We need an electric left hand for adults who have lost a hand below the elbow, worked by the muscle signals from electrodes in the forearm. We sell through fitting clinics, who put it on our forearm and service it once a year with ordinary tools. Plan on 600 a year and about €1,100 in parts and labour. It wears a glove, so no sealing, but it has to go in: at most 200 mm from forearm joint to fingertips in any position, 90 mm across the knuckles, and 550 g without glove and battery.

It should open to 80 mm between thumb and fingertips, close fully within 1 s, pinch with at least 55 N and carry 1.5 kg in the grip. The grip must hold with the power off. Still, someone has to be able to pull the hand open with a flat battery, with no more than 110 N at the tips. Nothing may break at 14 N m about the finger knuckles, or with 50 N pushing the little fingertip toward the back of the hand. The wearer turns the wrist with the other hand, at least 80° each way, and it should stay put against 2 N m.

The forearm end is fixed: 45 mm round, four M3 threads on a 32 mm circle, and a four-pole coaxial plug in the middle with plus, minus, open and close. The pack there gives 7.4 V. Keep to about 7 W in a normal grip and never more than 2 A under control. We have our own lathes, mills and assembly bench, and the usual outside people: foundries, moulders, sheet and laser shops, gear cutters, grinders, hardening, plating, printing, springs, laminating and board assembly.

**Design reasoning**

**1. What the pinch asks of the drive**

Fingers and thumb both push on the object, so both levers count. The fingertip is 92 mm from its knuckle and the thumb tip 72 mm from its pivot. If the thumb turns 0.8 to 1.0 times as fast as the fingers, the joint lever is at most 92 + 72 = 164 mm, near shut, and about 140 mm wide open, where the tips don't move straight at each other. A pinch of 55 N then needs 55 × 0.164 = 9.0 N m at the knuckles. Holding 1.5 kg between two gloved faces, at a friction of 0.4, takes only 14.7 / 0.8 = 18 N.

**2. One motor for all five digits**

A motor per finger would give more grips. But one 22 mm gear motor weighs 94 g, so five take 470 g of the 550 g. Smaller ones still mean five gearboxes and five locks, which the €1,100 won't bear. So one bought gear motor moves a rigid block of four fingers, and a link moves the thumb. The price is a hand that doesn't wrap round odd shapes.

**3. The motor lies across the palm**

Motor and gearbox are 52 mm long. Stood upright above the wrist's socket, with lock and pinion on top, they would end near 99 mm. The knuckles are at 83 mm, so the drive would stick up into the grip, and it would need bevel gears as well. Laid across, it needs only spur gears, and the hand is 78.3 mm from cap to gear cover.

**4. The ratio sits between speed and force**

The fingers travel 38°. At 10,100 rpm, closing in 1 s allows a ratio of at most 1,590:1. At 2 A the motor gives 14 mN m. With 62% efficiency, 9.0 N m needs at least 1,040:1. I take 66 × 66/18 × 60/12 = 1,210:1, which gives 10.5 N m and 50°/s.

The last mesh is the hard one. At 14 N m it carries 14 / 0.024 = 583 N on teeth of module 0.8 and 4.6 mm face. That is 583 / (4.6 × 0.8) = 158 MPa, or roughly 480 MPa at the tooth root, so pinion and sector are case-hardened 16MnCr5, which bears about 860 MPa there.

**5. Holding without current**

A self-locking worm is the simple answer, but it is under 50% efficient. At this ratio, even with no other loss, it would leave 0.014 × 1,210 × 0.5 = 8.5 N m, or 52 N of pinch: too little. A higher ratio would win that back only at the cost of speed. A roller lock wastes almost nothing while driving.

It sits on the gearbox output, 18.3:1 ahead of the fingers, where it holds 0.57 N m instead of 10.5. Load from the fingers jams three of six rollers, depending on its direction, between a hardened cam and ring. Claws on the motor's side knock them free. The ring's press fit only centres it; a 2 mm pin takes the torque, 0.76 / 0.0115 = 66 N at overload.

**6. A clutch between lock and fingers**

A lock alone would make a flat battery a trap and pass every fall to the teeth. The clutch must therefore be on the finger side of the lock. It slips at 2.8 N m on the pinion shaft, which is 14 N m at the knuckles.

A flat disc of that size, with 283 N on it, gives about 0.11 × 283 × 0.0144 = 0.45 N m per face. A bronze cone of 10° multiplies that by 1 / sin 10° = 5.8, so one cone gives about 2.6 N m, and the washer behind the wheel adds most of the rest. Four disc springs load it through one nut. Cone and washer are keyed to the shaft's hexagon, so slipping can't turn the nut.

At the slip, the shaft's bearings carry 345 N and 515 N. The 606 on the wheel side is rated 835 N static and the 696 at least 520 N.

**7. Finger block, thumb and stops**

Two 5 mm steel rods pass through all four finger roots, 12.6 mm apart. The lower is the knuckle axis; the upper carries torque and the thumb link. The rods are 0.5 mm shorter than their stacks, so the end screws clamp roots, sleeves, journals and sector into one piece. With 50 N on the little fingertip, the rods take at most 50 × 70 / 12.6 = 278 N each, wide open, which is only 11 MPa on a 5 mm thick root. Bending at the upper rod's hole, 50 × 0.057 = 2.9 N m, makes about 40 MPa, against a yield of about 165 for A356-T6.

The thumb stands midway between index and middle finger, for a three-point pinch. A hardened pin in an arc slot of the sector stops both ends of travel, the shut end just before bare tips would wedge. Forced open at 14 N m, the pin takes 14 / 0.0125 = 1,120 N, or about 410 MPa in bending, against a yield of some 900.

**8. A wrist that turns but doesn't tip**

One disc spring presses with 515 N. A phenolic washer gives most of the friction: 515 × (0.3 × 0.010 + 0.1 × 0.020) = 2.6 N m. The acetal thrust ring lies out at the rim, so the hand tips only at 515 × 0.0212 = 10.9 N m. The little-finger load makes 50 × 0.131 = 6.6 N m. The nut tightens on a shoulder, so nobody sets this spring by feel. A pin in a groove stops the turn at 90° each way.

**9. Power and wires**

The coaxial socket sits in the hollow wrist stud and turns on the forearm's plug, so no wire twists. Four leads rise round the gearbox to one board; two more come from the motor. All stay in the palm. The board limits the motor to 2 A, with a fuse and a resettable fuse behind it. It senses current and has no encoder.

**10. Making it**

- Frame, side plate, gear cover and the wrist's shell and plates: 6061, milled or turned. At 600 a year a palm die isn't worth its cost, and pockets take out weight.
- Fingers and thumb: A356 investment castings, because their curves would be slow to mill. Only roots and holes are machined.
- Gears: hobbed and hardened. Lock cam and ring: 100Cr6, hardened and ground.
- Rods, axle, journals and stop pin: 42CrMo4. Plain bearings in the palm: phosphor bronze.
- Link: laser-cut from cold-rolled stainless with a yield of at least 440 MPa, with reamed eyes.
- Housing: moulded ABS, 1.6 mm walls with draft. Steel sleeves take its screws' force.
- Cap: turned acetal. Socket cover: printed PA12.
- Bought: gear motor, ball bearings, rollers, disc springs, plugs, screws and pins.

**11. Assembly and service**

1. Fit bush, stop pin and thumb axle to the frame.
2. Build little and ring finger on the rods, push the lower rod through the frame's ear, and add the middle finger.
3. Add pinion shaft, sector, clutch springs, thumb and link.
4. Close with the side plate, its bearing already pressed and bonded. Add the index finger and clamp the rods.
5. Fit gear motor, lock and clutch. Set the slip, then fit the cover.
6. Fit stud plate with socket, then the wrist's base plate, washer, spring and nut.
7. Add board and plugs, housing and cap, then the wrist shell.

The clinic screws the shell to the forearm and fixes the hand in it with three set screws. The cap pulls off by hand, and two screws open the gear cover to reset the clutch.

**12. Check against the brief**

The model that follows still lacks the clutch's hand lever, which must be in it before it is released.

- Length: met, about 181 mm wide open against 200. Width: met, 78.3 mm, which leaves 90 − 78.3 = 11.7 mm for the clutch's lever.
- Mass: met on paper. I specify 480 g against 550, which is my sum of the pieces without the lever; it must be weighed.
- Opening: met, about 95 mm against 80. Closing: 38 / 50 = 0.76 s unloaded, against 1 s; not shown in the glove, whose drag has to be measured.
- Pinch: 64 N near shut to 75 N wide open before pivot friction; to be tested.
- 1.5 kg: met, with 30 N at rated torque against 18 N.
- Holding without power: by the lock; to be tested. **Weak spot:** letting go takes an estimated 0.9 of the held torque, so the motor has little in hand after a hard grip. An outside pull can even jam the lock at the clutch's 14 N m, and 0.9 × 14 = 12.6 N m is beyond the motor's 10.5. Steeper ramps would ease that but might drop the load: at 9° the rollers already need a friction of tan 4.5° = 0.08 to hold, and greased steel gives about 0.1. So the clutch lever asked for below must also take the load off a jammed lock, and tests must show that the rollers hold and that the motor can let go of its own hardest grip.
- Pulling open: missed. With fingers and thumb pulled apart it takes 85 to 100 N by calculation, to be tested, but pulling at the fingers alone takes 14 / 0.092 = 152 N, against 110 N. A nut set for 110 × 0.092 = 10.1 N m would leave only 1.1 N m above the pinch's 9.0, too little for a slip that drifts, so the clutch needs a lever that frees it by hand through the glove and that no knock can trip. Still to be worked out are how it lifts the cone against the springs' 283 N, how it fits into the 11.7 mm of width, and what guards it. The slip depends on grease and wear, so the nut is reset at each service.
- 14 N m at the knuckles: met at teeth, bearings and stop pin; with the whole load on the little finger, its root bears about 4 × 40 = 160 MPa, only just under its yield of 165, and the rods must still be worked out; both are to be tested that way. From outside, it means 152 N at the index fingertip and about 23 N m at the wrist, which then tips against its spring; what stud and base plate bear once the spring is flat must be calculated, and is to be tested. **Weak spot:** if the thumb alone takes the blow, the link sees 14 / 0.0103 = 1,360 N. In a pull that is 220 MPa in its small eye, about the yield of soft 304, so the link is cut from cold-rolled stainless with a yield of at least 2 × 220 = 440 MPa. In a push it is close to buckling, and harder steel is no stiffer. To be tested, in pull and in push.
- 50 N on the little fingertip: root and wrist hold it by calculation; the rods, which carry that finger 37 mm outside the frame's ear, are to be tested.
- Wrist: 90° each way against 80°, met; about 2.6 N m against 2, to be tested.
- Forearm joint: met, 45 mm round with four M3 screw holes on a 32 mm circle. Plug: the four poles agree, but its diameter and length aren't in the brief; the buyer must give them before the socket is ordered.
- Yearly service: hex keys and a 7 mm spanner do it; how the clinic measures the slip has yet to be settled.
- Supply: about 0.96 A × 7.4 V = 7.1 W, met. The 2 A limit isn't yet safe: the board trips at 2 A itself, so the trip must be lowered by its tolerance, its delay and the board's own 5 mA, and the pinch falls in proportion. If control fails, the stalled motor can take about 3 A until the resettable fuse opens.
- Price: not costed; parts and labour must be added up against €1,100 before release. One bought gear motor, rigid fingers and no palm die serve it.

design.py (build123d, millimetres) builds the pieces and their assembly, and ends with product, the parts list, where each made piece names the folder of its shop programs. Its other words: bodies: what moves as one, the first standing still; joins: how the copies of a body hold; joints: a tree, each at 0 in the pose drawn; holds_by: the pair that keeps a setting, or hand, or load; stops: copies that meet at the end of a range; loops: pins that close a linkage; couples: gears, screws, belts and cables; cables: drawn only; order: each copy with the way it comes from, and how far; show: about six seconds of the product at work; stands: false if it is held, hung or bolted down; mounted: what a wall, door or bench holds; part_of: the larger machine; yearly: how many are made in a year; spec: the ratings, loads, sizes and flows of such a product; drives: what moves each axis; tools: tool points with their payload; unit: two parts of one bought reducer or screw; tolerances: datums, sizes and fits that matter, by piece. Part 1 of 3:

FILE: design.py
"""Myoelectric left hand: one motor closes a block of four fingers and the opposed thumb; the wrist is turned by hand."""

import functools
import math

from build123d import *


# Z runs from wrist to fingertips, Y along the knuckles to the index finger, X from the thumb to the back of the hand.
# Pieces of the palm have their origin on the motor's axis; their places are (x, z) pairs, their spans are (y0, y1).


def polar(radius, degrees):
    return Vector(radius, 0).rotate(Axis.Z, degrees)


def heading(way):
    return math.degrees(math.atan2(way.Y, way.X))


def apex(a, from_a, b, from_b, side):
    """The place at given distances from a and b, left (1) or right (-1) of the line between them."""
    apart = (b - a).length
    return a + polar(from_a, heading(b - a) + side * math.degrees(math.acos((from_a**2 + apart**2 - from_b**2) / (2 * from_a * apart))))


# ---- Fits and threads
LEAD = 0.3  # lead-in chamfer of bores and shaft ends
RUNNING = 0.03  # play of a shaft in a reamed bore
PRESS = 0.03  # interference of a bush or ring
END_PLAY = 0.1  # at a face that locates
BEARING_K5, BEARING_N7, BEARING_SLIP = 0.006, -0.014, 0.008  # each bearing has one pressed ring and one that slides: g6 shaft, H7 seat
PIN_FIT = 0.02  # the reamer for a pressed pin is so much under size
PITCH = {2: 0.4, 2.5: 0.45, 3: 0.5}
CLEAR = {2: 2.4, 2.5: 2.9, 3: 3.4}
SUNK_HEAD = 2.24  # head of ISO 10642, in diameters
DRILL_POINT = 0.3  # length of a drill's cone, in diameters

# ---- Wrist (heights from the floor)
WRIST_D, WRIST_TOP, SEAM, SEAM_GAP = 45, 26, 22.5, 0.3
SHELL_BORE, SHELL_FLOOR, SHELL_OPENING = 39, 1.5, 25  # the forearm's coaxial plug stands in the opening
SHELL_ROOM, SHELL_ROOM_TOP = 42.4, 13  # the wall is thin below the set screws
SHELL_STEP_D, SHELL_STEP = 42.8, 20.3
ADAPTER_PCD = 32  # four M3 screws go from inside the shell into the forearm socket
SET_SCREW_Z, SET_SCREW_L, SET_SCREW_ANGLES = 16, 6, (228, 338, 108)  # uneven, so the hand goes in one way only
SET_SCREW_TIP, SET_SCREW_HOLE, SET_SCREW_POINT = 16.3, 3.1, 0.36  # the tips stand in holes of the base plate
BASE_BOTTOM, BASE_WEB, BASE_TOP, BASE_RECESS, BASE_HUB = 13, 16.5, 22.3, 28, 37.5
BASE_POCKET_R, BASE_POCKET_W, BASE_POCKET_TOP, BASE_LUG = 15.6, 4.6, 19, 21  # they lighten it, so many degrees from each set screw
BASE_RELIEF_R, BASE_RELIEF_W = 10.2, 3.2  # a groove in its top, as deep as the pockets' roof
THRUST_BORE, THRUST_D, THRUST_T = 37.8, 42.4, 1
WRIST_BUSH_BORE, WRIST_BUSH_D, WRIST_BUSH_PRESS, WRIST_BUSH_L = 12.1, 14, 0.05, 5.5
FRICTION_D, FRICTION_T = 26, 2
WRIST_DISC = (12.2, 25, 0.7, 1.15)  # DIN 2093 C 25: bore, outside, thickness, fitted height
STUD_D, STUD_BORE, STUD_END, STUD_FLATS, STUD_FLATS_TO = 12, 6.5, 7.5, 10.5, 17
STUD_THREAD, STUD_PITCH, STUD_RELIEF_D, STUD_RELIEF, WRIST_NUT = 10, 0.75, 8.9, 1.5, (16, 5)  # M10 x 0.75
STUD_PILOT_D, STUD_PILOT_H = 11, 1.5
STUD_SCREWS = [(x, y) for y in (-4.5, 8) for x in (-13, 13)]
WRIST_PIN_R, WRIST_PIN_Z, WRIST_SWING = 15.5, 20.5, 90
WRIST_GROOVE_W, WRIST_GROOVE_Z = 3.2, 20.2
SOCKET_D, SOCKET_FLANGE_D, SOCKET_FLANGE_T, SOCKET_EDGE = 6.4, 10.6, 2.5, 0.15  # the coaxial socket, in the stud
SOCKET_TAGS, TAG_PITCH = (3, 6, 2), 1.5  # its row of four solder tags
SOCKET_CAP_BORE, SOCKET_CAP_WALL, JOINT_ROOM = 7.2, 0.8, 1  # the insulating cap, and its room over the tags
SOCKET_CAP_WINDOW, SOCKET_CAP_KEY, SOCKET_CAP_PLAY = 5.8, 1.2, 0.2
SOCKET_SCREW_Z, SOCKET_SCREW_L, SOCKET_SCREW_WAY = 30, 8, 3  # the set screw that keeps the socket from turning lies deep in the palm's face
SOCKET_SCREW_DIP = 5  # it runs down to the flange
SOCKET_FLANGE_Z = (WRIST_TOP + STUD_PILOT_H, WRIST_TOP + STUD_PILOT_H + SOCKET_FLANGE_T)
SOCKET_SEAT = SOCKET_FLANGE_Z[1] + END_PLAY - WRIST_TOP  # the frame's seat takes pilot and flange, and its floor takes the plug's push
SOCKET_CAP_R, SOCKET_CAP_ROOM = SOCKET_CAP_BORE / 2 + SOCKET_CAP_WALL, SOCKET_TAGS[2] + JOINT_ROOM
PLATE_UNDER = SEAM + SEAM_GAP
STUD_SHOULDER = BASE_WEB - FRICTION_T - WRIST_DISC[3]  # the nut is tightened on it, which sets the spring

# ---- Axes of the palm
MOTOR_Z = 45
MOTOR = Vector(0, 0)
DRUM = Vector(0, 15)
KNUCKLE = Vector(26, 38)
TIE = Vector(-4, 12)  # tie rod, from the knuckle
THUMB_AXIS = Vector(-25.5, 31)
LINK_LENGTH, THUMB_CRANK = 50, 13.5
OPEN, SHUT = -20, 18  # finger block, degrees

# ---- Gearing
GEARBOX_RATIO = 66
FINE, MOTOR_TEETH, WHEEL_TEETH = 0.5, 18, 66
COARSE, PINION_TEETH, SECTOR_TEETH, SHIFT = 0.8, 12, 60, 0.3
BACKLASH = 0.05  # off each wheel
SHAFT = apex(MOTOR, FINE * (MOTOR_TEETH + WHEEL_TEETH) / 2, KNUCKLE, COARSE * (PINION_TEETH + SECTOR_TEETH) / 2, 1)
LINK_PIN = apex(THUMB_AXIS, THUMB_CRANK, KNUCKLE + TIE, LINK_LENGTH, -1)
CRANK = LINK_PIN - THUMB_AXIS
SECTOR_MESH, WHEEL_MESH = heading(SHAFT - KNUCKLE), heading(SHAFT)
SECTOR_SPAN = (-5, 6)  # teeth on each side of the mesh
STOP_R, STOP_ANGLE, STOP_D, STOP_END_D, STOP_SLOT, STOP_WALL = 12.5, 220, 5, 4, 5.4, 3
STOP = KNUCKLE + polar(STOP_R, STOP_ANGLE)

# ---- Frame and side plate
FRAME_R, FRAME_BOTTOM, FRAME_LEDGE = 19, -17, 12
FRAME_Y, EAR_Y, PLATE_Y = (-8, 22.5), (4.5, 7), (22.5, 25)
FOOT_R, FOOT = 20, WRIST_TOP - MOTOR_Z
FLUTE_R, FLUTE_AT = 2, Vector(20, 13.7)
THUMB_EAR_R, KNUCKLE_EAR_R, EAR_BLEND = 5, 6, 5.5
MOTOR_WAY_R, CRADLE_R, CRADLE_WALL, CRADLE_SHELF, CRADLE_BOSS_R, CRADLE_CORNER = 11.5, 12.8, 1.5, -9, 2.6, 3.1
ROOM_FLOOR, BAY_FLOOR, ROOM_R, BAY_TOP, LOFT_AT, LOFT_R = 2.7, 5.5, 13.5, 6.5, Vector(0, 18.5), 13.5  # room for the wires
POCKET_W, LOFT_POCKET_R, LOFT_POCKET_ANGLES, FOOT_POCKET_Y, FOOT_POCKET_L, FOOT_POCKET_DEPTH = 6.6, 10, (152, 236), 9.8, 20, 4.8  # pockets that lighten the frame
FOOT_HOLE, FOOT_HOLE_DEPTH = Vector(13, 1.75), 8.5  # one more, between two screws
PLATE_HALF, LOCK_BOSS_R, BOSS_Y = 18, 12.5, 18
NEAR_BOSS_R, NEAR_BOSS_Y, FAR_BOSS_R, FAR_BOSS_Y = 8.7, 9.7, 10, (20.4, 27.2)  # round the bearings; the link passes in front of the far one
RING_LEAD_GAP = 40  # the lock ring's lead-in stops so many degrees short of the far boss
PLATE_SCREWS = [Vector(x, -12.5) for x in (-13.5, 13.5)]
COVER_SCREWS = [Vector(x, 2.5) for x in (-15.3, 15.3)]
DOWEL, DOWEL_D, DOWEL_L = Vector(-8.5, -13.5), 3, 8
WINDOW_R, WINDOW_W, WINDOW_ANGLES = 14.8, 3.2, (95, 130)  # grease window
# When the clutch slips, the teeth put 345 N on the near bearing and 515 N on the far one; their static ratings are 520 N or more, and 835 N.
NEAR_BEARING, FAR_BEARING = (6, 8.9, 15, 5), (6, 8.5, 17, 6)  # 696 and 606: bore, inner ring, outside, width
BEARING_LIP, NEAR_FLOAT = 0.8, 1.4  # the near bearing slides so far before it meets its lip
COVER_R, COVER_NOSE_R, COVER_TOP, COVER_ROUND, COVER_FLANGE, COVER_WALL, COVER_WAIST = 19, 7, 34, 3, 1.5, 1.4, 3.5
COLLAR_R, COLLAR_TOP, COVER_EAR_R, COVER_HUB_R, COVER_HUB_TOP, COVER_HUB_ROUND = 12.7, 28.8, 2.7, 5.8, 39.3, 1.5  # over the lock, the screws and the clutch's nut
GEAR_ROOM, COLLAR_ROOM, COVER_ROOMS = 31.6, 27.8, ((16.2, 32.9), (4.6, 38.3))  # depths to y; radius and depth over wheel and nut

# ---- Gear motor
MOTOR_D, MOTOR_L, GEARBOX_L = 22, 24, 28
GEARBOX_PILOT, GEARBOX_PCD, OUTPUT_D, OUTPUT_FLAT, OUTPUT_L = 12, 17, 4, 1.5, 6.5
GEARBOX_SCREWS = [polar(GEARBOX_PCD / 2, WHEEL_MESH + a) for a in (60, 180, 300)]

# ---- Roller lock, on the motor's axis
LOCK_FLOOR, LOCK_ROOM_D, SUNK_WAY_D = 20.2, 21.6, 5.2
LOCK_Y, RING_BORE, RING_D = (22.8, 26.9), 18, 23
LOCK_PIN_D, LOCK_PIN_L, LOCK_PIN_Y, LOCK_PIN_HOLE = 2, 4, 21.2, 2.05  # a round key, half in the side plate and half in the ring
LOCK_PIN_ANGLE = WHEEL_MESH + 30  # in the waist between the side plate's two bosses
LOCK_PIN = polar(RING_D / 2, LOCK_PIN_ANGLE)
RING_NOTCH_W, RING_NOTCH_DEPTH, RING_NOTCH_FILLET = 2.2, 2.8, 0.75
ROLLER_D, ROLLER_L, ROLLER_ANGLE, WEDGE = 3, 4, 30, 9
ROLLER_R = (RING_BORE - ROLLER_D) / 2
RAMP = ROLLER_R * math.cos(math.radians(WEDGE)) - ROLLER_D / 2 - 0.005  # ramps, from the axis
CAM_Y, CAM_FLAT, CAM_ROOT, CAM_CORNER, NOTCH_ANGLE, LOBE_W = (22.8, 27), 5.4, 4.6, 0.8, 21.5, 2.8
CAM_BORE, CAM_BORE_DEPTH, CAM_SHAFT, CAM_SHAFT_FLAT, CAM_JOURNAL, CAM_END = 5.6, 2.1, 5, 2, 3, 33.8
CLAW_IN, CLAW_OUT, CLAW_ANGLE, CLAW_H = 5.4, 8.7, 14, 3.9
CLAW_HUB_D, CLAW_HUB_Y, CLAW_DISC_Y = 7, (20.4, 24.7), (21.4, 22.7)
LOCK_WASHER_D, LOCK_WASHER_T = 17.6, 0.5
SPRING_D, SPRING_WIRE, SPRING_FREE, SPRING_HOLE = 1.6, 0.2, 5.5, 1.8
SPRING_R, SPRING_FITTED = ROLLER_R * math.cos(math.radians(ROLLER_ANGLE)), 2 * ROLLER_R * math.sin(math.radians(ROLLER_ANGLE)) - ROLLER_D

# ---- Pinion shaft and slip clutch
# The disc springs, between the shaft's shoulder and the far bearing, draw shaft, nut and cone into the wheel, which stands on the washer and that bearing.
PINION_Y, WHEEL_Y, MOTOR_PINION_Y = (12, 17.8), (28, 31), (27.5, 31)
SHAFT_BODY, SHAFT_HEX, HEX_Y, HEX_LEAD, SHAFT_END, SHAFT_HOLLOW = 7.2, 5, (26.8, 33), 0.6, 37.6, (3.5, 20)
SHAFT_THREAD, SHAFT_PITCH, SHAFT_RELIEF_D, SHAFT_RELIEF, CLUTCH_NUT = 4, 0.5, 3.3, 0.9, (7, 3.2)  # M4 x 0.5
SHAFT_FLATS = SHAFT_HEX - 2 * RUNNING
CONE_R, CONE_ANGLE, CONE_T, CONE_HUB_D, WHEEL_WEB, WHEEL_BORE, WHEEL_RIM_R = 14.5, 10, 1.7, 7.6, 1.6, 7.8, 15.7
CONE_TRAVEL = 1  # free to the web, to the washer, and between nut and hexagon; web and cone spring 0.13 of it, and the rest is 0.15 of radius for size and wear
CLUTCH_HOLES, WHEEL_HOLE_R, WHEEL_HOLE_D, CONE_HOLE_R, CONE_HOLE_D = 6, 9.6, 7.5, 9.4, 6.5
CLUTCH_DISC, CLUTCH_DISCS = (6.2, 12.5, 0.5, 0.6), 4  # DIN 2093 B 12.5: bore, outside, thickness, fitted height
CLUTCH_WASHER_D, CLUTCH_WASHER_T = 10, 0.8

# ---- Digits. Stations, from the pivot: (x, z) on the gripping side, (x, z) on the back, width along Y
INDEX = [((-11.5, 13.5), (3.5, 13.5), 10.5), ((-9.5, 28), (2.5, 29), 10.5), ((-11, 44), (0, 49), 10.5), ((-28, 67.5), (-21.5, 78), 10.5), ((-39.5, 72.5), (-46.5, 87), 10)]
MIDDLE = [((-10.5, 13.5), (5.5, 13.5), 10.5), ((-8, 28), (5.5, 29), 10.5), ((-9, 44), (3, 49), 10.5), ((-25.5, 69), (-19, 80), 10.5), ((-39.5, 72.5), (-45, 87.5), 10)]
RING = [((-7.5, 22), (4.5, 22), 8), ((-7.5, 43), (3, 47), 8), ((-21, 66.5), (-14.5, 73), 8), ((-32, 72), (-36.5, 85), 7.5)]
LITTLE = [((-9.5, 22), (2, 22), 6.5), ((-10, 36), (0, 40), 6.5), ((-17.5, 55.5), (-12.5, 61), 6.5), ((-25.5, 59), (-31, 69.5), 6)]
THUMB = [((3.5, 12), (-11, -1), 11), ((-27, 40), (-38, 34), 11), ((-30.5, 57.5), (-42, 62), 11)]
INDEX_Y, MIDDLE_Y, LITTLE_Y, THUMB_Y = 28, 10, -32.5, 19
RING_Y = (MIDDLE_Y + LITTLE_Y) / 2
FINGER_ROOT, THUMB_ROOT = 5, 6.5  # thickness of the milled roots; the foundry treats the castings to T6
ROOT_R, TIE_R, NOTCH_R, THUMB_LEVER_R = 5, 4.5, 5.3, 4
ROOT_INSET = 0.8
SEAT_FLOOR = 1
FULLNESS, KNUCKLE_BLEND, TIP_ROUND = 2.8, 3, 2.5
CLEVIS, CLEVIS_FLOOR, LINK_PIN_D = 2.2, 7.8, 3

# ---- Rods, sleeves, bushes and link
ROD_D, ROD_SCREW_L, ROD_THREAD, ROD_HOLLOW, ROD_SHORT = 5, 8, 9, 24, 0.5  # the rods are shorter than their stacks, so the screws clamp these
SLEEVE_BORE, SLEEVE_EDGE = 5.1, 0.15
AXLE_THREAD = 6
KNUCKLE_SLEEVE_D, TIE_SLEEVE_D, THUMB_SLEEVE_D = 11, 7.5, 10
JOURNAL_D, JOURNAL_L, KNUCKLE_BUSH_D = 7, 4.2, 9
BUSH_D, BUSH_FLANGE_D, BUSH_FLANGE = 7, 9, 1
COVER_BUSH_D, COVER_BUSH_FLANGE_D = 5, 7
LINK_T, LINK_W, LINK_EYES, LINK_BUSH_D = 2, 4.5, (3.8, 5.25), 8.5
EYE_BORE, EYE_D = 3.1, 4.5
SECTOR_T, SECTOR_HUB_R, SECTOR_ARM_R, SECTOR_RIM = 4.6, 5.5, 4.5, 4
SECTOR_WEB, SECTOR_BAND, SECTOR_CORNER, SECTOR_FILLET = 2, 3.5, 2.1, 0.5  # a pocket in its far face lightens it


def span(middle, thickness):
    return middle - thickness / 2, middle + thickness / 2


INDEX_ROOT, MIDDLE_ROOT, RING_ROOT, LITTLE_ROOT = (span(y, FINGER_ROOT) for y in (INDEX_Y, MIDDLE_Y, RING_Y, LITTLE_Y))
SECTOR_Y = (MIDDLE_ROOT[1], MIDDLE_ROOT[1] + SECTOR_T)
ROD_Y = (LITTLE_ROOT[0], INDEX_ROOT[1] - ROD_SHORT)
JOURNAL_Y = (MIDDLE_ROOT[0] - JOURNAL_L, INDEX_ROOT[0] - JOURNAL_L)
AXLE_Y = (EAR_Y[0] + SEAT_FLOOR, PLATE_Y[1] - SEAT_FLOOR)
THUMB_BUSH_Y = THUMB_Y - THUMB_ROOT / 2 - BUSH_FLANGE
KNUCKLE_BUSH_L = MIDDLE_ROOT[0] - END_PLAY - EAR_Y[0]
SLEEVES = {  # diameter, length
    "long": (KNUCKLE_SLEEVE_D, RING_ROOT[0] - LITTLE_ROOT[1]),
    "middle": (KNUCKLE_SLEEVE_D, JOURNAL_Y[0] - RING_ROOT[1]),
    "short": (KNUCKLE_SLEEVE_D, JOURNAL_Y[1] - SECTOR_Y[1]),
    "tie": (TIE_SLEEVE_D, RING_ROOT[0] - LITTLE_ROOT[1]),
    "thumb": (THUMB_SLEEVE_D, THUMB_BUSH_Y - END_PLAY - EAR_Y[1]),
}

# ---- Housing, cap and board
HOUSING_R, HOUSING_STEP, HOUSING_END, HOUSING_WALL, DRAFT = 18.5, -21.5, -32, 1.6, 1
HOUSING_SLOPE = ((HOUSING_STEP, 2), (-24.5, 8.5), (HOUSING_END, 14.5))  # (y, z) of the sweep from the step up to the crescent
HOUSING_SCREWS = [Vector(x, 11) for x in (-15, 15)]
HOUSING_SEAT, HOUSING_POCKET_R, HOUSING_BOSS_R, HOUSING_HOLE = -24.5, 2.35, 3.1, 3.2
HOUSING_SLEEVE, HOUSING_SLEEVE_SUNK, HOUSING_SLEEVE_SEAT = (2.2, 3), 2, 3.05  # bore and outside of a tube that takes the screw's force and pilots the housing
HOUSING_WASHER = (2.2, 4.5, 0.3)  # ISO 7092 M2: bore, outside, thickness
HOUSING_SLEEVE_L = FRAME_Y[0] + HOUSING_SLEEVE_SUNK - HOUSING_SEAT
CAP_D, CAP_END, CAP_ROUND, CAP_CROWN, CAP_GAP = 32, -39, 4, 0.6, 0.3
CAP_DIMPLE_D, CAP_DIMPLE = 3, 0.3
CAP_BORE, CAP_HOLE, CAP_WALL, CAP_RECESS_D, CAP_RECESS = 27.8, 30, 1.5, 29, (1.5, 12.5)
TONGUE_ANGLES, TONGUE_HALF, TONGUE_T, TONGUE_DEPTH, BARB = (90, 200, 340), 12, 1, 7.1, 0.4
BOARD_W, BOARD_L, BOARD_T, BOARD_Z, BOARD_GRIP = 30, 26, 1.6, 19.6, 3.8  # it stands so deep in two slots of the frame
BOARD_NOTCH_W, BOARD_NOTCH, BOARD_CORNER = 22, 7, 1  # room for the plugs, between two legs that reach the housing's end
BOARD_Y = FRAME_Y[0] + BOARD_GRIP - BOARD_L / 2
RAIL_IN, RAIL_T, RAIL_PLAY = 13.8, 1.4, 0.1
POLE_PITCH, POLE_HOLE, HEADER_REACH, HEADER_DEPTH, HEADER_HEIGHT, PLUG_GRIP = 2, 0.8, 6.25, 7.6, 5, 1.9  # Hirose DF3, side entry
HEADER_MOUTH = BOARD_NOTCH - BOARD_L / 2
POLE_ROW = HEADER_MOUTH + HEADER_REACH
SUPPLY_X, MOTOR_PLUG_X, WIRE_D = 3, -6, 1


# ---- Sketches and features that many pieces use


def at_y(y):
    return Plane.XZ.offset(-y)


def along_y(place, y, way=1):
    """A plane at an (x, z) place whose normal points along +Y (1) or -Y (-1)."""
    return Plane((place.X, y, place.Y), x_dir=(1, 0, 0), z_dir=(0, way, 0))


def slab(sketch, y0, y1, mode=Mode.ADD, taper=0):
    """Extrudes a sketch drawn in (x, z) from y0 to y1."""
    return extrude(at_y(y0) * sketch, abs(y1 - y0), dir=(0, 1 if y1 > y0 else -1, 0), taper=taper, mode=mode)


def discs(*circles):
    """The union of circles (place, radius)."""
    with BuildSketch() as sketch:
        for place, radius in circles:
            with Locations(place):
                Circle(radius)
    return sketch.sketch


def wrap(*circles):
    """The outline of a band drawn anticlockwise round circles (place, radius); radius 0 is a corner."""
    pairs = list(zip(circles, circles[1:] + circles[:1]))
    normals = [heading(b - a) - math.degrees(math.acos((ra - rb) / (b - a).length)) for (a, ra), (b, rb) in pairs]
    with BuildSketch() as sketch:
        with BuildLine():
            for k, ((a, ra), (b, rb)) in enumerate(pairs):
                if ra:
                    CenterArc(a, ra, normals[k - 1], (normals[k] - normals[k - 1]) % 360)
                Line(a + polar(ra, normals[k]), b + polar(rb, normals[k]))
        make_face()
    return sketch.sketch


def arc_slot(centre, radius, width, start, end):
    with BuildSketch() as sketch:
        SlotArc(Edge.make_circle(radius, Plane(centre), start, end), width)
    return sketch.sketch


def blend(radius):
    """Fills the inside corners of the sketch being built with that radius; a negative one rounds its outside corners."""
    offset(amount=radius, mode=Mode.REPLACE)
    offset(amount=-radius, mode=Mode.REPLACE)


def broken(points):
    """A profile's corners (r, z); a third number breaks that corner by so much."""
    out = []
    for before, here, after in zip(points[-1:] + points, points, points[1:] + points[:1]):
        if len(here) == 2:
            out.append(here)
            continue
        for other in (before, after):
            share = here[2] / math.dist(here[:2], other[:2])
            out.append((here[0] + (other[0] - here[0]) * share, here[1] + (other[1] - here[1]) * share))
    return out


def half_section(points):
    with BuildSketch(Plane.XZ) as sketch:
        Polygon(*broken(points), align=None)
    return sketch.sketch


def turned(profile):
    with BuildPart() as part:
        revolve(half_section(profile), Axis.Z)
    return part.part


def tube(bore, outside, length):
    return turned([(bore / 2, 0), (outside / 2, 0), (outside / 2, length), (bore / 2, length)])


def holes(planes, profile):
    """Sinks a hole of that profile (r, depth) along the normal of each plane."""
    shape = half_section([(0, profile[0][1]), *profile, *([(0, profile[-1][1])] if profile[-1][0] else [])])
    for plane in planes:
        revolve(plane.location * shape, Axis(plane.origin, plane.z_dir), mode=Mode.SUBTRACT)


def seat(d, depth, lead=LEAD):
    return [(d / 2 + lead, 0), (d / 2, lead), (d / 2, depth)] if lead else [(d / 2, 0), (d / 2, depth)]


def pointed(d, depth):
    """A blind hole with the drill's cone at its end."""
    return [*seat(d, depth, 0), (0, depth + DRILL_POINT * d)]


def tapped(d, depth, drilled=None):
    core = (d - PITCH[d]) / 2
    return [(d / 2, 0), (d / 2, depth), (core, depth), (core, drilled or depth + 4 * PITCH[d])]


def countersunk(d, depth):
    return seat(CLEAR[d], depth, (SUNK_HEAD * d - CLEAR[d]) / 2)


def pivot_seat(thickness):
    """A blind seat for a rod's end, with the screw's hole through its floor."""
    return [*seat(ROD_D, thickness - SEAT_FLOOR), (CLEAR[3] / 2, thickness - SEAT_FLOOR), (CLEAR[3] / 2, thickness)]


def bearing_seat(bearing, fit, thickness, spare=0):
    outside, width = bearing[2], bearing[3] + spare
    return [*seat(outside + fit, width), (outside / 2 - BEARING_LIP, width), (outside / 2 - BEARING_LIP, thickness)]


def tip_radius(module, teeth, shift=0):
    return module * (teeth / 2 + 1 + shift)


def gear_outline(module, teeth, shift=0):
    """Involute teeth of 20 degrees, the first one on +X."""
    pressure, pitch = math.radians(20), module * teeth / 2
    base, tip = pitch * math.cos(pressure), tip_radius(module, teeth, shift)
    root = tip - 2.25 * module
    involute = lambda r: math.tan(a := math.acos(min(base / r, 1))) - a
    half = lambda r: math.degrees((module * (math.pi / 2 + 2 * shift * math.tan(pressure)) - BACKLASH) / (2 * pitch) + involute(pitch) - involute(r))
    low = max(base, root)
    radii = (low, (low + tip) / 2, tip)
    edges = []
    for k in range(teeth):
        at = 360 * k / teeth
        for side in (-1, 1):
            edges.append(Edge.make_three_point_arc(*(polar(r, at + side * half(r)) for r in radii)))
            if low > root:
                edges.append(Edge.make_line(polar(root, at + side * half(low)), polar(low, at + side * half(low))))
        edges.append(Edge.make_three_point_arc(*(polar(tip, at + side * half(tip)) for side in (-1, 0, 1))))
        edges.append(Edge.make_three_point_arc(polar(root, at + half(low)), polar(root, at + 180 / teeth), polar(root, at + 360 / teeth - half(low))))
    return Face(Wire(edges))


def flatted(d, flat):
    """A circle with one flat, that far out on +X."""
    with BuildSketch() as sketch:
        Circle(d / 2)
        with Locations((flat, 0)):
            Rectangle(d, d, align=(Align.MIN, Align.CENTER), mode=Mode.SUBTRACT)
    return sketch.sketch


def hexagon(flats):
    with BuildSketch() as sketch:
        RegularPolygon(flats / 2, 6, major_radius=False, rotation=30)
    return sketch.sketch


# ---- Wrist

SHELL_OUTSIDE = [(SHELL_OPENING / 2, 0), (WRIST_D / 2, 0, 0.5), (WRIST_D / 2, SEAM, LEAD), (SHELL_STEP_D / 2, SEAM, LEAD)]
SHELL_INSIDE = [(SHELL_STEP_D / 2, SHELL_STEP), (SHELL_BORE / 2, SHELL_STEP, LEAD), (SHELL_BORE / 2, SHELL_ROOM_TOP), (SHELL_ROOM / 2, SHELL_ROOM_TOP), (SHELL_ROOM / 2, SHELL_FLOOR), (SHELL_OPENING / 2, SHELL_FLOOR)]
ADAPTER_HOLES = [polar(ADAPTER_PCD / 2, a) for a in range(45, 360, 90)]


def radial(radius):
    """Planes on the set screws' axes that look at the wrist's axis from that radius."""
    return [Plane(polar(radius, a) + (0, 0, SET_SCREW_Z), z_dir=-polar(1, a)) for a in SET_SCREW_ANGLES]


def make_wrist_shell():
    with BuildPart() as shell:
        revolve(half_section(SHELL_OUTSIDE + SHELL_INSIDE), Axis.Z)
        holes([Plane(place) for place in ADAPTER_HOLES], seat(CLEAR[3], SHELL_FLOOR, 0))
        holes(radial(WRIST_D / 2), seat(3, SET_SCREW_L, 0))
    return shell.part


BASE_R, BASE_FLANGE_R, THRUST_Z = SHELL_BORE / 2 - RUNNING, SHELL_STEP_D / 2 - 0.1, PLATE_UNDER - THRUST_T
SET_HOLE_DEPTH = BASE_R - SET_SCREW_TIP - DRILL_POINT * (SET_SCREW_HOLE - 3 + 2 * SET_SCREW_POINT)  # the screw's point seats in the drill's cone


def wrist_groove():
    """The stop pin's groove; its ends meet the pin a quarter turn to each side."""
    reach = WRIST_SWING - math.degrees((WRIST_GROOVE_W - DOWEL_D) / 2 / WRIST_PIN_R)
    return arc_slot(Vector(), WRIST_PIN_R, WRIST_GROOVE_W, 90 - reach, 90 + reach)


def base_pockets():
    """They leave a solid lug for each set screw."""
    lugs = sorted(SET_SCREW_ANGLES)
    return [arc_slot(Vector(), BASE_POCKET_R, BASE_POCKET_W, a + BASE_LUG, b - BASE_LUG) for a, b in zip(lugs, [*lugs[1:], lugs[0] + 360])]


def base_relief():
    with BuildSketch() as sketch:
        Circle(BASE_RELIEF_R + BASE_RELIEF_W / 2)
        Circle(BASE_RELIEF_R - BASE_RELIEF_W / 2, mode=Mode.SUBTRACT)
    return sketch.sketch


def make_base_plate():
    rim = [(BASE_R, BASE_BOTTOM, LEAD), (BASE_R, SHELL_STEP), (BASE_FLANGE_R, SHELL_STEP), (BASE_FLANGE_R, THRUST_Z), (BASE_HUB / 2, THRUST_Z), (BASE_HUB / 2, BASE_TOP)]
    with BuildPart() as plate:
        revolve(half_section([*rim, (WRIST_BUSH_D / 2, BASE_TOP, LEAD), (WRIST_BUSH_D / 2, BASE_WEB), (BASE_RECESS / 2, BASE_WEB), (BASE_RECESS / 2, BASE_BOTTOM)]), Axis.Z)
        extrude(Plane.XY.offset(BASE_TOP) * wrist_groove(), WRIST_GROOVE_Z - BASE_TOP, mode=Mode.SUBTRACT)
        for pocket in base_pockets():
            extrude(Plane.XY.offset(BASE_BOTTOM) * pocket, BASE_POCKET_TOP - BASE_BOTTOM, dir=(0, 0, 1), mode=Mode.SUBTRACT)
        extrude(Plane.XY.offset(BASE_TOP) * base_relief(), BASE_POCKET_TOP - BASE_TOP, mode=Mode.SUBTRACT)
        holes(radial(BASE_R), pointed(SET_SCREW_HOLE, SET_HOLE_DEPTH))
    return plate.part


def make_thrust_ring():  # at the rim, where it keeps the hand from tipping
    return tube(THRUST_BORE, THRUST_D, THRUST_T)


WRIST_BUSH_R = (WRIST_BUSH_D + WRIST_BUSH_PRESS) / 2
WRIST_BUSH = [(WRIST_BUSH_BORE / 2, 0), (WRIST_BUSH_R, 0, LEAD), (WRIST_BUSH_R, WRIST_BUSH_L), (WRIST_BUSH_BORE / 2, WRIST_BUSH_L, LEAD)]


def make_wrist_bush():
    return turned(WRIST_BUSH)


STUD_PILOT_R, STUD_THREAD_TO = STUD_PILOT_D / 2 - RUNNING, STUD_SHOULDER - STUD_RELIEF
STUD_TIP = [(STUD_BORE / 2, STUD_END, LEAD), (STUD_THREAD / 2, STUD_END, 0.6)]
STUD_NECK = [(STUD_THREAD / 2, STUD_THREAD_TO), (STUD_RELIEF_D / 2, STUD_THREAD_TO), (STUD_RELIEF_D / 2, STUD_SHOULDER)]
STUD_UNDER = [(STUD_D / 2, STUD_SHOULDER, 0.15), (STUD_D / 2, PLATE_UNDER), (WRIST_D / 2, PLATE_UNDER, LEAD)]
STUD_ABOVE = [(WRIST_D / 2, WRIST_TOP, 1), (STUD_PILOT_R, WRIST_TOP), (STUD_PILOT_R, WRIST_TOP + STUD_PILOT_H, LEAD), (STUD_BORE / 2, WRIST_TOP + STUD_PILOT_H, LEAD)]


def make_stud_plate():
    with BuildPart() as plate:
        revolve(half_section(STUD_TIP + STUD_NECK + STUD_UNDER + STUD_ABOVE), Axis.Z)
        with Locations((0, 0, STUD_END)), PolarLocations(STUD_FLATS / 2, 2):  # two flats key the friction washer
            Box(STUD_D, STUD_D, STUD_FLATS_TO - STUD_END, align=(Align.MIN, Align.CENTER, Align.MIN), mode=Mode.SUBTRACT)
        holes([Plane((x, y, PLATE_UNDER)) for x, y in STUD_SCREWS], countersunk(3, WRIST_TOP - PLATE_UNDER))
        holes([Plane((0, WRIST_PIN_R, PLATE_UNDER))], seat(DOWEL_D - PIN_FIT, WRIST_TOP - PLATE_UNDER))
    return plate.part


def friction_washer_hole():
    with BuildSketch() as sketch:
        Circle(STUD_D / 2 + 0.1)
        Rectangle(STUD_FLATS + 0.1, 2 * STUD_D, mode=Mode.INTERSECT)
    return sketch.sketch


def make_friction_washer():
    with BuildPart() as washer:
        extrude(discs((Vector(), FRICTION_D / 2)), FRICTION_T)
        extrude(friction_washer_hole(), FRICTION_T, mode=Mode.SUBTRACT)
    return washer.part


# ---- Frame, side plate and gear cover


def drum_outline(flutes=True):
    with BuildSketch() as sketch:
        add(wrap((Vector(FRAME_R, FRAME_BOTTOM), 0), (DRUM, FRAME_R), (Vector(-FRAME_R, FRAME_BOTTOM), 0)))
        if flutes:
            with Locations(FLUTE_AT, (-FLUTE_AT.X, FLUTE_AT.Y)):
                Circle(FLUTE_R, mode=Mode.SUBTRACT)
    return sketch.sketch


def with_ears(body):
    """An outline with the ears of thumb and knuckles blended on."""
    with BuildSketch() as sketch:
        add(body)
        add(wrap((THUMB_AXIS, THUMB_EAR_R), (Vector(-15, 11.5), 0), (Vector(0, 29), 0)))
        add(wrap((KNUCKLE, KNUCKLE_EAR_R), (Vector(3, 25), 0), (Vector(13, 2), 0), (KNUCKLE - (0, 8), KNUCKLE_EAR_R)))
        blend(EAR_BLEND)
    return sketch.sketch


def cradle_outline():
    """The thin-walled U in which the gearbox lies, with bosses for the screws."""
    with BuildSketch() as sketch:
        with Locations((0, FRAME_BOTTOM)):
            Rectangle(2 * FRAME_R, FRAME_LEDGE - FRAME_BOTTOM, align=(Align.CENTER, Align.MIN))
        with Locations((0, CRADLE_SHELF)):
            Rectangle(2 * (FRAME_R - CRADLE_WALL), 2 * FRAME_R, align=(Align.CENTER, Align.MIN), mode=Mode.SUBTRACT)
        Circle(CRADLE_R, mode=Mode.SUBTRACT)
        for place in COVER_SCREWS:
            wall = math.copysign(FRAME_R - CRADLE_WALL / 2, place.X)
            corners = [(Vector(wall, place.Y + side * math.copysign(CRADLE_BOSS_R + 2, place.X)), 0) for side in (-1, 1)]
            add(wrap((place, CRADLE_BOSS_R), *corners))
        blend(CRADLE_CORNER)
    return sketch.sketch


def bay():
    """The room beside the gearbox."""
    with BuildSketch() as sketch:
        with Locations((0, CRADLE_SHELF)):
            RectangleRounded(2 * (FRAME_R - CRADLE_WALL), BAY_TOP - CRADLE_SHELF, CRADLE_CORNER, align=(Align.CENTER, Align.MIN))
    return sketch.sketch


def room_outline():
    with BuildSketch() as sketch:
        add(discs((MOTOR, ROOM_R), (LOFT_AT, LOFT_R)))
        add(bay())
        blend(1.5)
    return sketch.sketch


def bay_outline():
    """The room's lower part, which is cut deeper."""
    with BuildSketch() as sketch:
        Circle(ROOM_R)
        Rectangle(2 * FRAME_R, FRAME_R, align=(Align.CENTER, Align.MIN), mode=Mode.SUBTRACT)
        add(bay())
        blend(1.5)
    return sketch.sketch


def loft_pocket():
    """The near wall is thin beside the bearing's boss."""
    return arc_slot(LOFT_AT, LOFT_POCKET_R, POCKET_W, *LOFT_POCKET_ANGLES)


def foot_pocket():
    with BuildSketch() as sketch:
        with Locations((0, FOOT_POCKET_Y)):
            SlotOverall(FOOT_POCKET_L, POCKET_W)
    return sketch.sketch


def board_slots():
    with BuildSketch() as sketch:
        with Locations(*((side * (BOARD_W / 2 - 2), BOARD_Z + BOARD_T / 2) for side in (-1, 1))):
            SlotCenterToCenter(4 + 2 * RAIL_PLAY, BOARD_T + 2 * RAIL_PLAY)
    return sketch.sketch


def foot_outline():
    with BuildSketch() as sketch:
        Circle(FOOT_R)
        with Locations((0, FRAME_Y[0])):
            Rectangle(2 * FRAME_R, FRAME_Y[1] - FRAME_Y[0], align=(Align.CENTER, Align.MIN), mode=Mode.INTERSECT)
    return sketch.sketch


FRAME_THREAD, HOUSING_THREAD, FOOT_THREAD = 7, 9.5, 6  # depths
DOWEL_DEPTH, FOOT_DOWEL_DEPTH = 6.5, 3.5
WIRE_WAY_D, WIRE_WAY, WIRE_SLOT = 2 * (SOCKET_CAP_R + SOCKET_CAP_PLAY), 8, 4  # the socket's leads are laid in through the slot, with their plug on
WIRE_NOTCH_W, WIRE_NOTCH, WIRE_NOTCH_CORNER = 6.4, 7.5, 1.6  # and then rise through the notch, beside the cap
SOCKET_SCREW = Plane((-FRAME_R, 0, SOCKET_SCREW_Z - MOTOR_Z), z_dir=Vector(1, 0, 0).rotate(Axis.Y, SOCKET_SCREW_DIP))
SOCKET_SCREW_TIP = (FRAME_R - SOCKET_FLANGE_D / 2) / math.cos(math.radians(SOCKET_SCREW_DIP)) - 0.05  # the rim of its flat point bites the flange
SOCKET_SCREW_SUNK = SOCKET_SCREW_TIP - SOCKET_SCREW_L


def wire_notch():
    with BuildSketch() as sketch:
        RectangleRounded(WIRE_NOTCH, WIRE_NOTCH_W, WIRE_NOTCH_CORNER, align=(Align.MIN, Align.CENTER))
    return sketch.sketch


def make_frame():
    ear = EAR_Y[1] - EAR_Y[0]
    with BuildPart() as frame:
        slab(drum_outline(), FRAME_Y[0], EAR_Y[0])
        slab(with_ears(drum_outline(flutes=False)), *EAR_Y)
        slab(cradle_outline(), EAR_Y[1], FRAME_Y[1])
        slab(discs((SHAFT, NEAR_BOSS_R)), EAR_Y[1], NEAR_BOSS_Y)
        extrude(Plane.XY.offset(FOOT) * foot_outline(), FRAME_BOTTOM - FOOT)
        slab(room_outline(), FRAME_Y[0], ROOM_FLOOR, Mode.SUBTRACT)
        slab(bay_outline(), ROOM_FLOOR, BAY_FLOOR, Mode.SUBTRACT)
        slab(loft_pocket(), ROOM_FLOOR, BAY_FLOOR, Mode.SUBTRACT)
        extrude(Plane.XY.offset(FOOT) * foot_pocket(), FOOT_POCKET_DEPTH, mode=Mode.SUBTRACT)
        holes([Plane(FOOT_HOLE + (0, 0, FOOT))], seat(POCKET_W, FOOT_HOLE_DEPTH, 0))
        slab(discs((MOTOR, MOTOR_WAY_R)), ROOM_FLOOR, EAR_Y[1], Mode.SUBTRACT)
        slab(board_slots(), FRAME_Y[0], FRAME_Y[0] + BOARD_GRIP, Mode.SUBTRACT)
        # Seats in the near wall
        holes([along_y(SHAFT, NEAR_BOSS_Y, -1)], bearing_seat(NEAR_BEARING, BEARING_SLIP, NEAR_BOSS_Y - ROOM_FLOOR, NEAR_FLOAT))
        holes([along_y(KNUCKLE, EAR_Y[0])], seat(KNUCKLE_BUSH_D, ear))
        holes([along_y(STOP, EAR_Y[1], -1)], seat(STOP_END_D, ear))
        holes([along_y(THUMB_AXIS, EAR_Y[1], -1)], pivot_seat(ear))
        # Toward the side plate, the housing and the wrist
        holes([along_y(place, FRAME_Y[1], -1) for place in PLATE_SCREWS + COVER_SCREWS], tapped(2.5, FRAME_THREAD))
        holes([along_y(DOWEL, FRAME_Y[1], -1)], seat(DOWEL_D - PIN_FIT, DOWEL_DEPTH))
        holes([along_y(place, FRAME_Y[0]) for place in HOUSING_SCREWS], tapped(2, HOUSING_THREAD))
        holes([along_y(place, FRAME_Y[0]) for place in HOUSING_SCREWS], seat(HOUSING_SLEEVE_SEAT, HOUSING_SLEEVE_SUNK))
        holes([Plane((x, y, FOOT)) for x, y in STUD_SCREWS], tapped(3, FOOT_THREAD))
        holes([Plane((0, WRIST_PIN_R, FOOT))], seat(DOWEL_D, FOOT_DOWEL_DEPTH))
        # The coaxial socket's flange and cap, the way for its leads, and its set screw
        holes([Plane((0, 0, FOOT))], [*seat(STUD_PILOT_D, SOCKET_SEAT), (WIRE_WAY_D / 2, SOCKET_SEAT), (WIRE_WAY_D / 2, WIRE_WAY)])
        with Locations((0, 0, FOOT)):
            Box(WIRE_SLOT, -FRAME_Y[0], WIRE_WAY, align=(Align.CENTER, Align.MAX, Align.MIN), mode=Mode.SUBTRACT)
        extrude(Plane.XY.offset(FOOT) * wire_notch(), WIRE_WAY, mode=Mode.SUBTRACT)
        holes([SOCKET_SCREW], [(SOCKET_SCREW_WAY / 2, -1), (SOCKET_SCREW_WAY / 2, SOCKET_SCREW_SUNK), (2.5 / 2, SOCKET_SCREW_SUNK), (2.5 / 2, FRAME_R)])
    return frame.part


def side_plate_outline():
    with BuildSketch() as sketch:
        with Locations((0, FRAME_BOTTOM)):
            RectangleRounded(2 * PLATE_HALF, SHAFT.Y + 4 - FRAME_BOTTOM, 2, align=(Align.CENTER, Align.MIN))
        add(discs((SHAFT, COVER_R)))
    return with_ears(sketch.sketch)


def plate_boss():
    """Round the far bearing and the lock."""
    with BuildSketch() as sketch:
        add(discs((SHAFT, FAR_BOSS_R), (MOTOR, LOCK_BOSS_R)))
        blend(EAR_BLEND)
    return sketch.sketch


def window():
    return arc_slot(SHAFT, WINDOW_R, WINDOW_W, *WINDOW_ANGLES)


def make_side_plate():
    thick, ring = PLATE_Y[1] - PLATE_Y[0], (RING_D - PRESS) / 2
    with BuildPart() as plate:
        slab(side_plate_outline(), *PLATE_Y)
        slab(plate_boss(), FAR_BOSS_Y[0], PLATE_Y[0])
        slab(discs((MOTOR, LOCK_BOSS_R)), BOSS_Y, FAR_BOSS_Y[0])
        slab(discs((SHAFT, FAR_BOSS_R)), PLATE_Y[1], FAR_BOSS_Y[1])
        slab(window(), *PLATE_Y, Mode.SUBTRACT)
        holes([along_y(SHAFT, FAR_BOSS_Y[1], -1)], bearing_seat(FAR_BEARING, BEARING_N7, FAR_BOSS_Y[1] - FAR_BOSS_Y[0]))
        # The lock's room; the gearbox is screwed to its floor
        slab(discs((MOTOR, ring)), LOCK_Y[0], FAR_BOSS_Y[1], Mode.SUBTRACT)
        lead_in = half_section([(ring - LEAD, 0), (ring + LEAD, 0), (ring - LEAD, 2 * LEAD)])
        revolve(along_y(MOTOR, PLATE_Y[1], -1).location * Rot(Z=WHEEL_MESH + RING_LEAD_GAP) * lead_in, -Axis.Y, 360 - 2 * RING_LEAD_GAP, mode=Mode.SUBTRACT)
        slab(discs((MOTOR, LOCK_ROOM_D / 2), *((place, SUNK_WAY_D / 2) for place in GEARBOX_SCREWS)), LOCK_FLOOR, LOCK_Y[0], Mode.SUBTRACT)
        holes([along_y(LOCK_PIN, PLATE_Y[1], -1)], seat(LOCK_PIN_HOLE, PLATE_Y[1] - LOCK_PIN_Y))
        holes([along_y(MOTOR, BOSS_Y)], seat(GEARBOX_PILOT, LOCK_FLOOR - BOSS_Y))
        holes([along_y(place, LOCK_FLOOR, -1) for place in GEARBOX_SCREWS], countersunk(2, LOCK_FLOOR - BOSS_Y))
        for place, d in ((KNUCKLE, KNUCKLE_BUSH_D), (STOP, STOP_END_D), (DOWEL, DOWEL_D)):
            holes([along_y(place, PLATE_Y[0])], seat(d, thick))
        holes([along_y(THUMB_AXIS, PLATE_Y[0])], pivot_seat(thick))
        holes([along_y(place, PLATE_Y[0]) for place in PLATE_SCREWS + COVER_SCREWS], seat(CLEAR[2.5], thick, 0))
    return plate.part


def keyhole(at_wheel, at_pinion):
    """An outline round the wheel and the motor pinion, blended at the waist."""
    with BuildSketch() as sketch:
        add(discs((SHAFT, at_wheel), (MOTOR, at_pinion)))
        blend(COVER_WAIST + COVER_R - at_wheel)
    return sketch.sketch


def cover_flange():
    return wrap((SHAFT, COVER_R), (COVER_SCREWS[0], COVER_EAR_R), (MOTOR, COLLAR_R), (COVER_SCREWS[1], COVER_EAR_R))


def gear_room():
    return keyhole(COVER_R - COVER_WALL, COVER_NOSE_R - COVER_WALL)


def make_gear_cover():
    """Its collar is piloted on the lock ring."""
    with BuildPart() as cover:
        slab(keyhole(COVER_R, COVER_NOSE_R), PLATE_Y[1], COVER_TOP)
        fillet(cover.edges().group_by(Axis.Y)[-1], COVER_ROUND)
        slab(discs((SHAFT, COVER_HUB_R)), COVER_TOP, COVER_HUB_TOP)
        fillet(cover.edges().group_by(Axis.Y)[-1], COVER_HUB_ROUND)
        slab(keyhole(COVER_R, COLLAR_R), PLATE_Y[1], COLLAR_TOP)
        slab(cover_flange(), PLATE_Y[1], PLATE_Y[1] + COVER_FLANGE)
        slab(gear_room(), PLATE_Y[1], GEAR_ROOM, Mode.SUBTRACT)
        for radius, depth in COVER_ROOMS:
            slab(discs((SHAFT, radius)), GEAR_ROOM, depth, Mode.SUBTRACT)
        holes([along_y(MOTOR, PLATE_Y[1])], seat(RING_D + RUNNING, COLLAR_ROOM - PLATE_Y[1]))
        holes([along_y(MOTOR, GEAR_ROOM)], seat(COVER_BUSH_D, COVER_TOP - GEAR_ROOM))
        holes([along_y(place, PLATE_Y[1]) for place in COVER_SCREWS], seat(CLEAR[2.5], COVER_FLANGE, 0))
    return cover.part


# ---- Roller lock, gears and slip clutch: Z is their axis

MOTOR_PINION_T, RING_T = (b - a for a, b in (MOTOR_PINION_Y, LOCK_Y))


def make_motor_pinion():
    with BuildPart() as pinion:
        extrude(gear_outline(FINE, MOTOR_TEETH), MOTOR_PINION_T, dir=(0, 0, 1))
        extrude(flatted(CAM_SHAFT, CAM_SHAFT_FLAT), MOTOR_PINION_T, mode=Mode.SUBTRACT)
    return pinion.part


def wedge(inner, outer, middle, half):
    """A ring's sector."""
    with BuildSketch() as sketch:
        with BuildLine():
            for radius in (inner, outer):
                CenterArc((0, 0), radius, middle - half, 2 * half)
            for angle in (middle - half, middle + half):
                Line(polar(inner, angle), polar(outer, angle))
        make_face()
    return sketch.sketch


LOBES, CLAWS = (0, 120, 240), (60, 180, 300)
CLAW_PILOT_R = (CAM_BORE - RUNNING) / 2


def make_claw_wheel():
    """It sits on the gearbox's shaft and carries the cam on its pilot. Its claws knock the trailing rollers free, and then drive the cam."""
    (start, end), (back, front) = CLAW_HUB_Y, CLAW_DISC_Y
    with BuildPart() as wheel:
        revolve(half_section([(0, start), (CLAW_HUB_D / 2, start), (CLAW_HUB_D / 2, back), (CLAW_OUT, back), (CLAW_OUT, front), (CLAW_PILOT_R, front), (CLAW_PILOT_R, end), (0, end)]), Axis.Z)
        for angle in CLAWS:
            extrude(Plane.XY.offset(front) * wedge(CLAW_IN, CLAW_OUT, angle, CLAW_ANGLE), CLAW_H, dir=(0, 0, 1))
        extrude(Plane.XY.offset(start) * flatted(OUTPUT_D, OUTPUT_FLAT), end - start, mode=Mode.SUBTRACT)
    return wheel.part


RAMP_ANGLES = [lobe + side * (ROLLER_ANGLE - WEDGE) for lobe in LOBES for side in (-1, 1)]
SPRING_Y = sum(LOCK_Y) / 2
SPRING_HOLES = [Plane(polar(SPRING_R, a) - polar(LOBE_W / 2, a + 90) + (0, 0, SPRING_Y), z_dir=polar(1, a + 90)) for a in LOBES]
CAM_RADII = ((CAM_SHAFT - RUNNING) / 2, (CAM_JOURNAL - RUNNING) / 2)

def cam_outline(ramp=RAMP):
    """Six ramps, three lobes that guide the springs, and three notches for the claws."""
    with BuildSketch() as sketch:
        Circle(ROLLER_R)
        for reach, angle in [(ramp, a) for a in RAMP_ANGLES] + [(CAM_FLAT, a) for a in LOBES]:
            with PolarLocations(reach, 1, angle):
                Rectangle(RING_BORE, RING_BORE, align=(Align.MIN, Align.CENTER), mode=Mode.SUBTRACT)
        for angle in CLAWS:
            add(wedge(CAM_ROOT, RING_BORE, angle, NOTCH_ANGLE), mode=Mode.SUBTRACT)
        with PolarLocations(CAM_ROOT, len(LOBES)):
            Rectangle(CLAW_OUT, LOBE_W, align=(Align.MIN, Align.CENTER))
        Circle(CLAW_OUT, mode=Mode.INTERSECT)
        blend(CAM_CORNER)
    return sketch.sketch


def make_lock_cam():
    """Its shaft carries the motor pinion, and runs in the cover's bush."""
    (shaft, journal), (start, end) = CAM_RADII, MOTOR_PINION_Y
    with BuildPart() as cam:
        extrude(Plane.XY.offset(CAM_Y[0]) * cam_outline(), CAM_Y[1] - CAM_Y[0], dir=(0, 0, 1))
        revolve(half_section([(0, CAM_Y[1]), (shaft, CAM_Y[1]), (shaft, end, 0.2), (journal, end), (journal, CAM_END, LEAD), (0, CAM_END)]), Axis.Z)
        with Locations((CAM_SHAFT_FLAT - RUNNING / 2, 0, start)):
            Box(CAM_SHAFT, CAM_SHAFT, end - start, align=(Align.MIN, Align.CENTER, Align.MIN), mode=Mode.SUBTRACT)
        holes([Plane.XY.offset(CAM_Y[0])], seat(CAM_BORE, CAM_BORE_DEPTH))
        holes([plane.offset(-CAM_CORNER) for plane in SPRING_HOLES], seat(SPRING_HOLE, LOBE_W + 2 * CAM_CORNER, 0))
    return cam.part


def ring_notch():
    with BuildSketch() as sketch:
        with Locations(((RING_D + RING_NOTCH_W) / 2, 0)):
            SlotCenterToCenter(RING_NOTCH_W, RING_NOTCH_W)
    return sketch.sketch


def make_lock_ring():
    """Its press fit centres it, and the lock pin holds it against the grip's torque. The blind notch shuts the pin in."""
    with BuildPart() as notch:
        extrude(ring_notch(), RING_NOTCH_DEPTH)
        fillet(notch.edges().group_by(Axis.Z)[-1], RING_NOTCH_FILLET)
    with BuildPart() as ring:
        revolve(half_section([(RING_BORE / 2, 0), (RING_D / 2, 0, LEAD), (RING_D / 2, RING_T, LEAD), (RING_BORE / 2, RING_T, LEAD)]), Axis.Z)
        add(notch.part, mode=Mode.SUBTRACT)
    return ring.part


def make_lock_spring():
    return tube(SPRING_D - 2 * SPRING_WIRE, SPRING_D, SPRING_FITTED)


LOCK_WASHER_BORE = CAM_SHAFT + 0.2


def make_lock_washer():  # it shuts the rollers in
    return tube(LOCK_WASHER_BORE, LOCK_WASHER_D, LOCK_WASHER_T)


FAR_BEARING_Y = FAR_BOSS_Y[1] - FAR_BEARING[3]  # it locates the shaft; the near one slides in the frame while the nut draws the springs up
CLUTCH_STACK_Y = FAR_BEARING_Y - CLUTCH_DISCS * CLUTCH_DISC[3]
SHAFT_START, SHAFT_THREAD_FROM = NEAR_BOSS_Y - NEAR_BEARING[3], HEX_Y[1] + SHAFT_RELIEF
SHAFT_RADII = ((NEAR_BEARING[0] + BEARING_K5) / 2, (FAR_BEARING[0] - BEARING_SLIP) / 2)


def make_pinion_shaft():
    """With the springs free it stands 1 mm further in: the washer is then on the hexagon, the cone 3 mm on it, and 2.6 mm of thread stand out for the nut."""
    (near, far), body, neck, screw = SHAFT_RADII, SHAFT_BODY / 2, SHAFT_RELIEF_D / 2, SHAFT_THREAD / 2
    seats = [(near, SHAFT_START, LEAD), (near, NEAR_BOSS_Y), (body, NEAR_BOSS_Y), (body, CLUTCH_STACK_Y), (far, CLUTCH_STACK_Y), (far, HEX_Y[1], HEX_LEAD)]
    with BuildPart() as shaft:
        revolve(half_section([(0, SHAFT_START), *seats, (neck, HEX_Y[1]), (neck, SHAFT_THREAD_FROM), (screw, SHAFT_THREAD_FROM), (screw, SHAFT_END, LEAD), (0, SHAFT_END)]), Axis.Z)
        extrude(Plane.XY.offset(PINION_Y[0]) * gear_outline(COARSE, PINION_TEETH, SHIFT), PINION_Y[1] - PINION_Y[0], dir=(0, 0, 1))
        with BuildSketch(Plane.XY.offset(HEX_Y[0])):
            Circle(body)
            add(hexagon(SHAFT_FLATS), mode=Mode.SUBTRACT)
        extrude(amount=HEX_Y[1] - HEX_Y[0], mode=Mode.SUBTRACT)
        holes([Plane.XY.offset(SHAFT_START)], pointed(*SHAFT_HOLLOW))
    return shaft.part


WEB_Y = WHEEL_Y[0] + WHEEL_WEB
CONE_Y, CONE_HUB_Y = (WEB_Y + CONE_TRAVEL, WEB_Y + CONE_TRAVEL + CONE_T), (WHEEL_Y[0] + CONE_TRAVEL, HEX_Y[1] + CONE_TRAVEL)
CONE_PILOT, CONE_LEAD, CONE_EDGE = SHAFT_HEX - 0.1, 0.5, 0.2  # the hole is drilled, countersunk past the hexagon's corners, and broached


def cone(level):
    """A point (r, z) of the clutch's cone, which opens toward the cover."""
    return CONE_R - (CONE_Y[1] - level) * math.tan(math.radians(CONE_ANGLE)), level


def make_clutch_wheel():
    (back, front), mouth = WHEEL_Y, CONE_Y[1]
    with BuildPart() as wheel:
        extrude(Plane.XY.offset(back) * gear_outline(FINE, WHEEL_TEETH), front - back, dir=(0, 0, 1))
        extrude(Plane.XY.offset(front) * discs((Vector(), WHEEL_RIM_R)), mouth - front)
        holes([Plane.XY], [(WHEEL_BORE / 2, back), (WHEEL_BORE / 2, WEB_Y), cone(WEB_Y), cone(mouth)])
        with Locations((0, 0, WEB_Y)), PolarLocations(WHEEL_HOLE_R, CLUTCH_HOLES):
            Hole(WHEEL_HOLE_D / 2)
    return wheel.part


def make_clutch_cone():
    """Keyed to the shaft, so that the slipping wheel can't turn the nut."""
    (back, front), (start, end), hub = CONE_Y, CONE_HUB_Y, CONE_HUB_D / 2
    with BuildPart() as part:
        revolve(half_section([(0, start), (hub, start, CONE_EDGE), (hub, back), cone(back), cone(front), (hub, front), (hub, end), (0, end)]), Axis.Z)
        extrude(Plane.XY.offset(start) * hexagon(SHAFT_HEX), end - start, mode=Mode.SUBTRACT)
        holes([Plane.XY.offset(start)], seat(CONE_PILOT, end - start, CONE_LEAD))
        with Locations((0, 0, front)), PolarLocations(CONE_HOLE_R, CLUTCH_HOLES):
            Hole(CONE_HOLE_D / 2)
    return part.part


def clutch_washer_hole():
    """Keyed, so that the wheel slips on bronze, and not on the bearing's ring."""
    return hexagon(SHAFT_HEX + 0.1)


def make_clutch_washer():
    with BuildPart() as washer:
        extrude(discs((Vector(), CLUTCH_WASHER_D / 2)), CLUTCH_WASHER_T)
        extrude(clutch_washer_hole(), CLUTCH_WASHER_T, mode=Mode.SUBTRACT)
    return washer.part


# ---- Finger block, thumb and link. The sector and the link are flat in XY

SECTOR_TURN = SECTOR_MESH + 180 / SECTOR_TEETH  # the sector's +X, in the palm
SECTOR_TIE = TIE.rotate(Axis.Z, -SECTOR_TURN)
STOP_SLACK = math.degrees((STOP_SLOT - STOP_D) / 2 / STOP_R)
STOP_ENDS = (STOP_ANGLE - SECTOR_TURN - SHUT + STOP_SLACK, STOP_ANGLE - SECTOR_TURN - OPEN - STOP_SLACK)


def sector_blank():
    tip = tip_radius(COARSE, SECTOR_TEETH, -SHIFT)
    first, last = ((k - 0.5) * 360 / SECTOR_TEETH for k in SECTOR_SPAN)
    rim = tip - SECTOR_RIM
    with BuildSketch() as sketch:
        add(wedge(rim - 4, tip, (first + last) / 2, (last - first) / 2))
        ends = [(polar(STOP_R, angle), STOP_SLOT / 2 + STOP_WALL) for angle in STOP_ENDS]
        add(wrap((Vector(), SECTOR_HUB_R), ends[0], (polar(rim, first), 0), (polar(rim, last), 0), ends[1]))
        add(wrap((Vector(), SECTOR_HUB_R), (SECTOR_TIE, SECTOR_ARM_R)))
        blend(3)
    return sketch.sketch
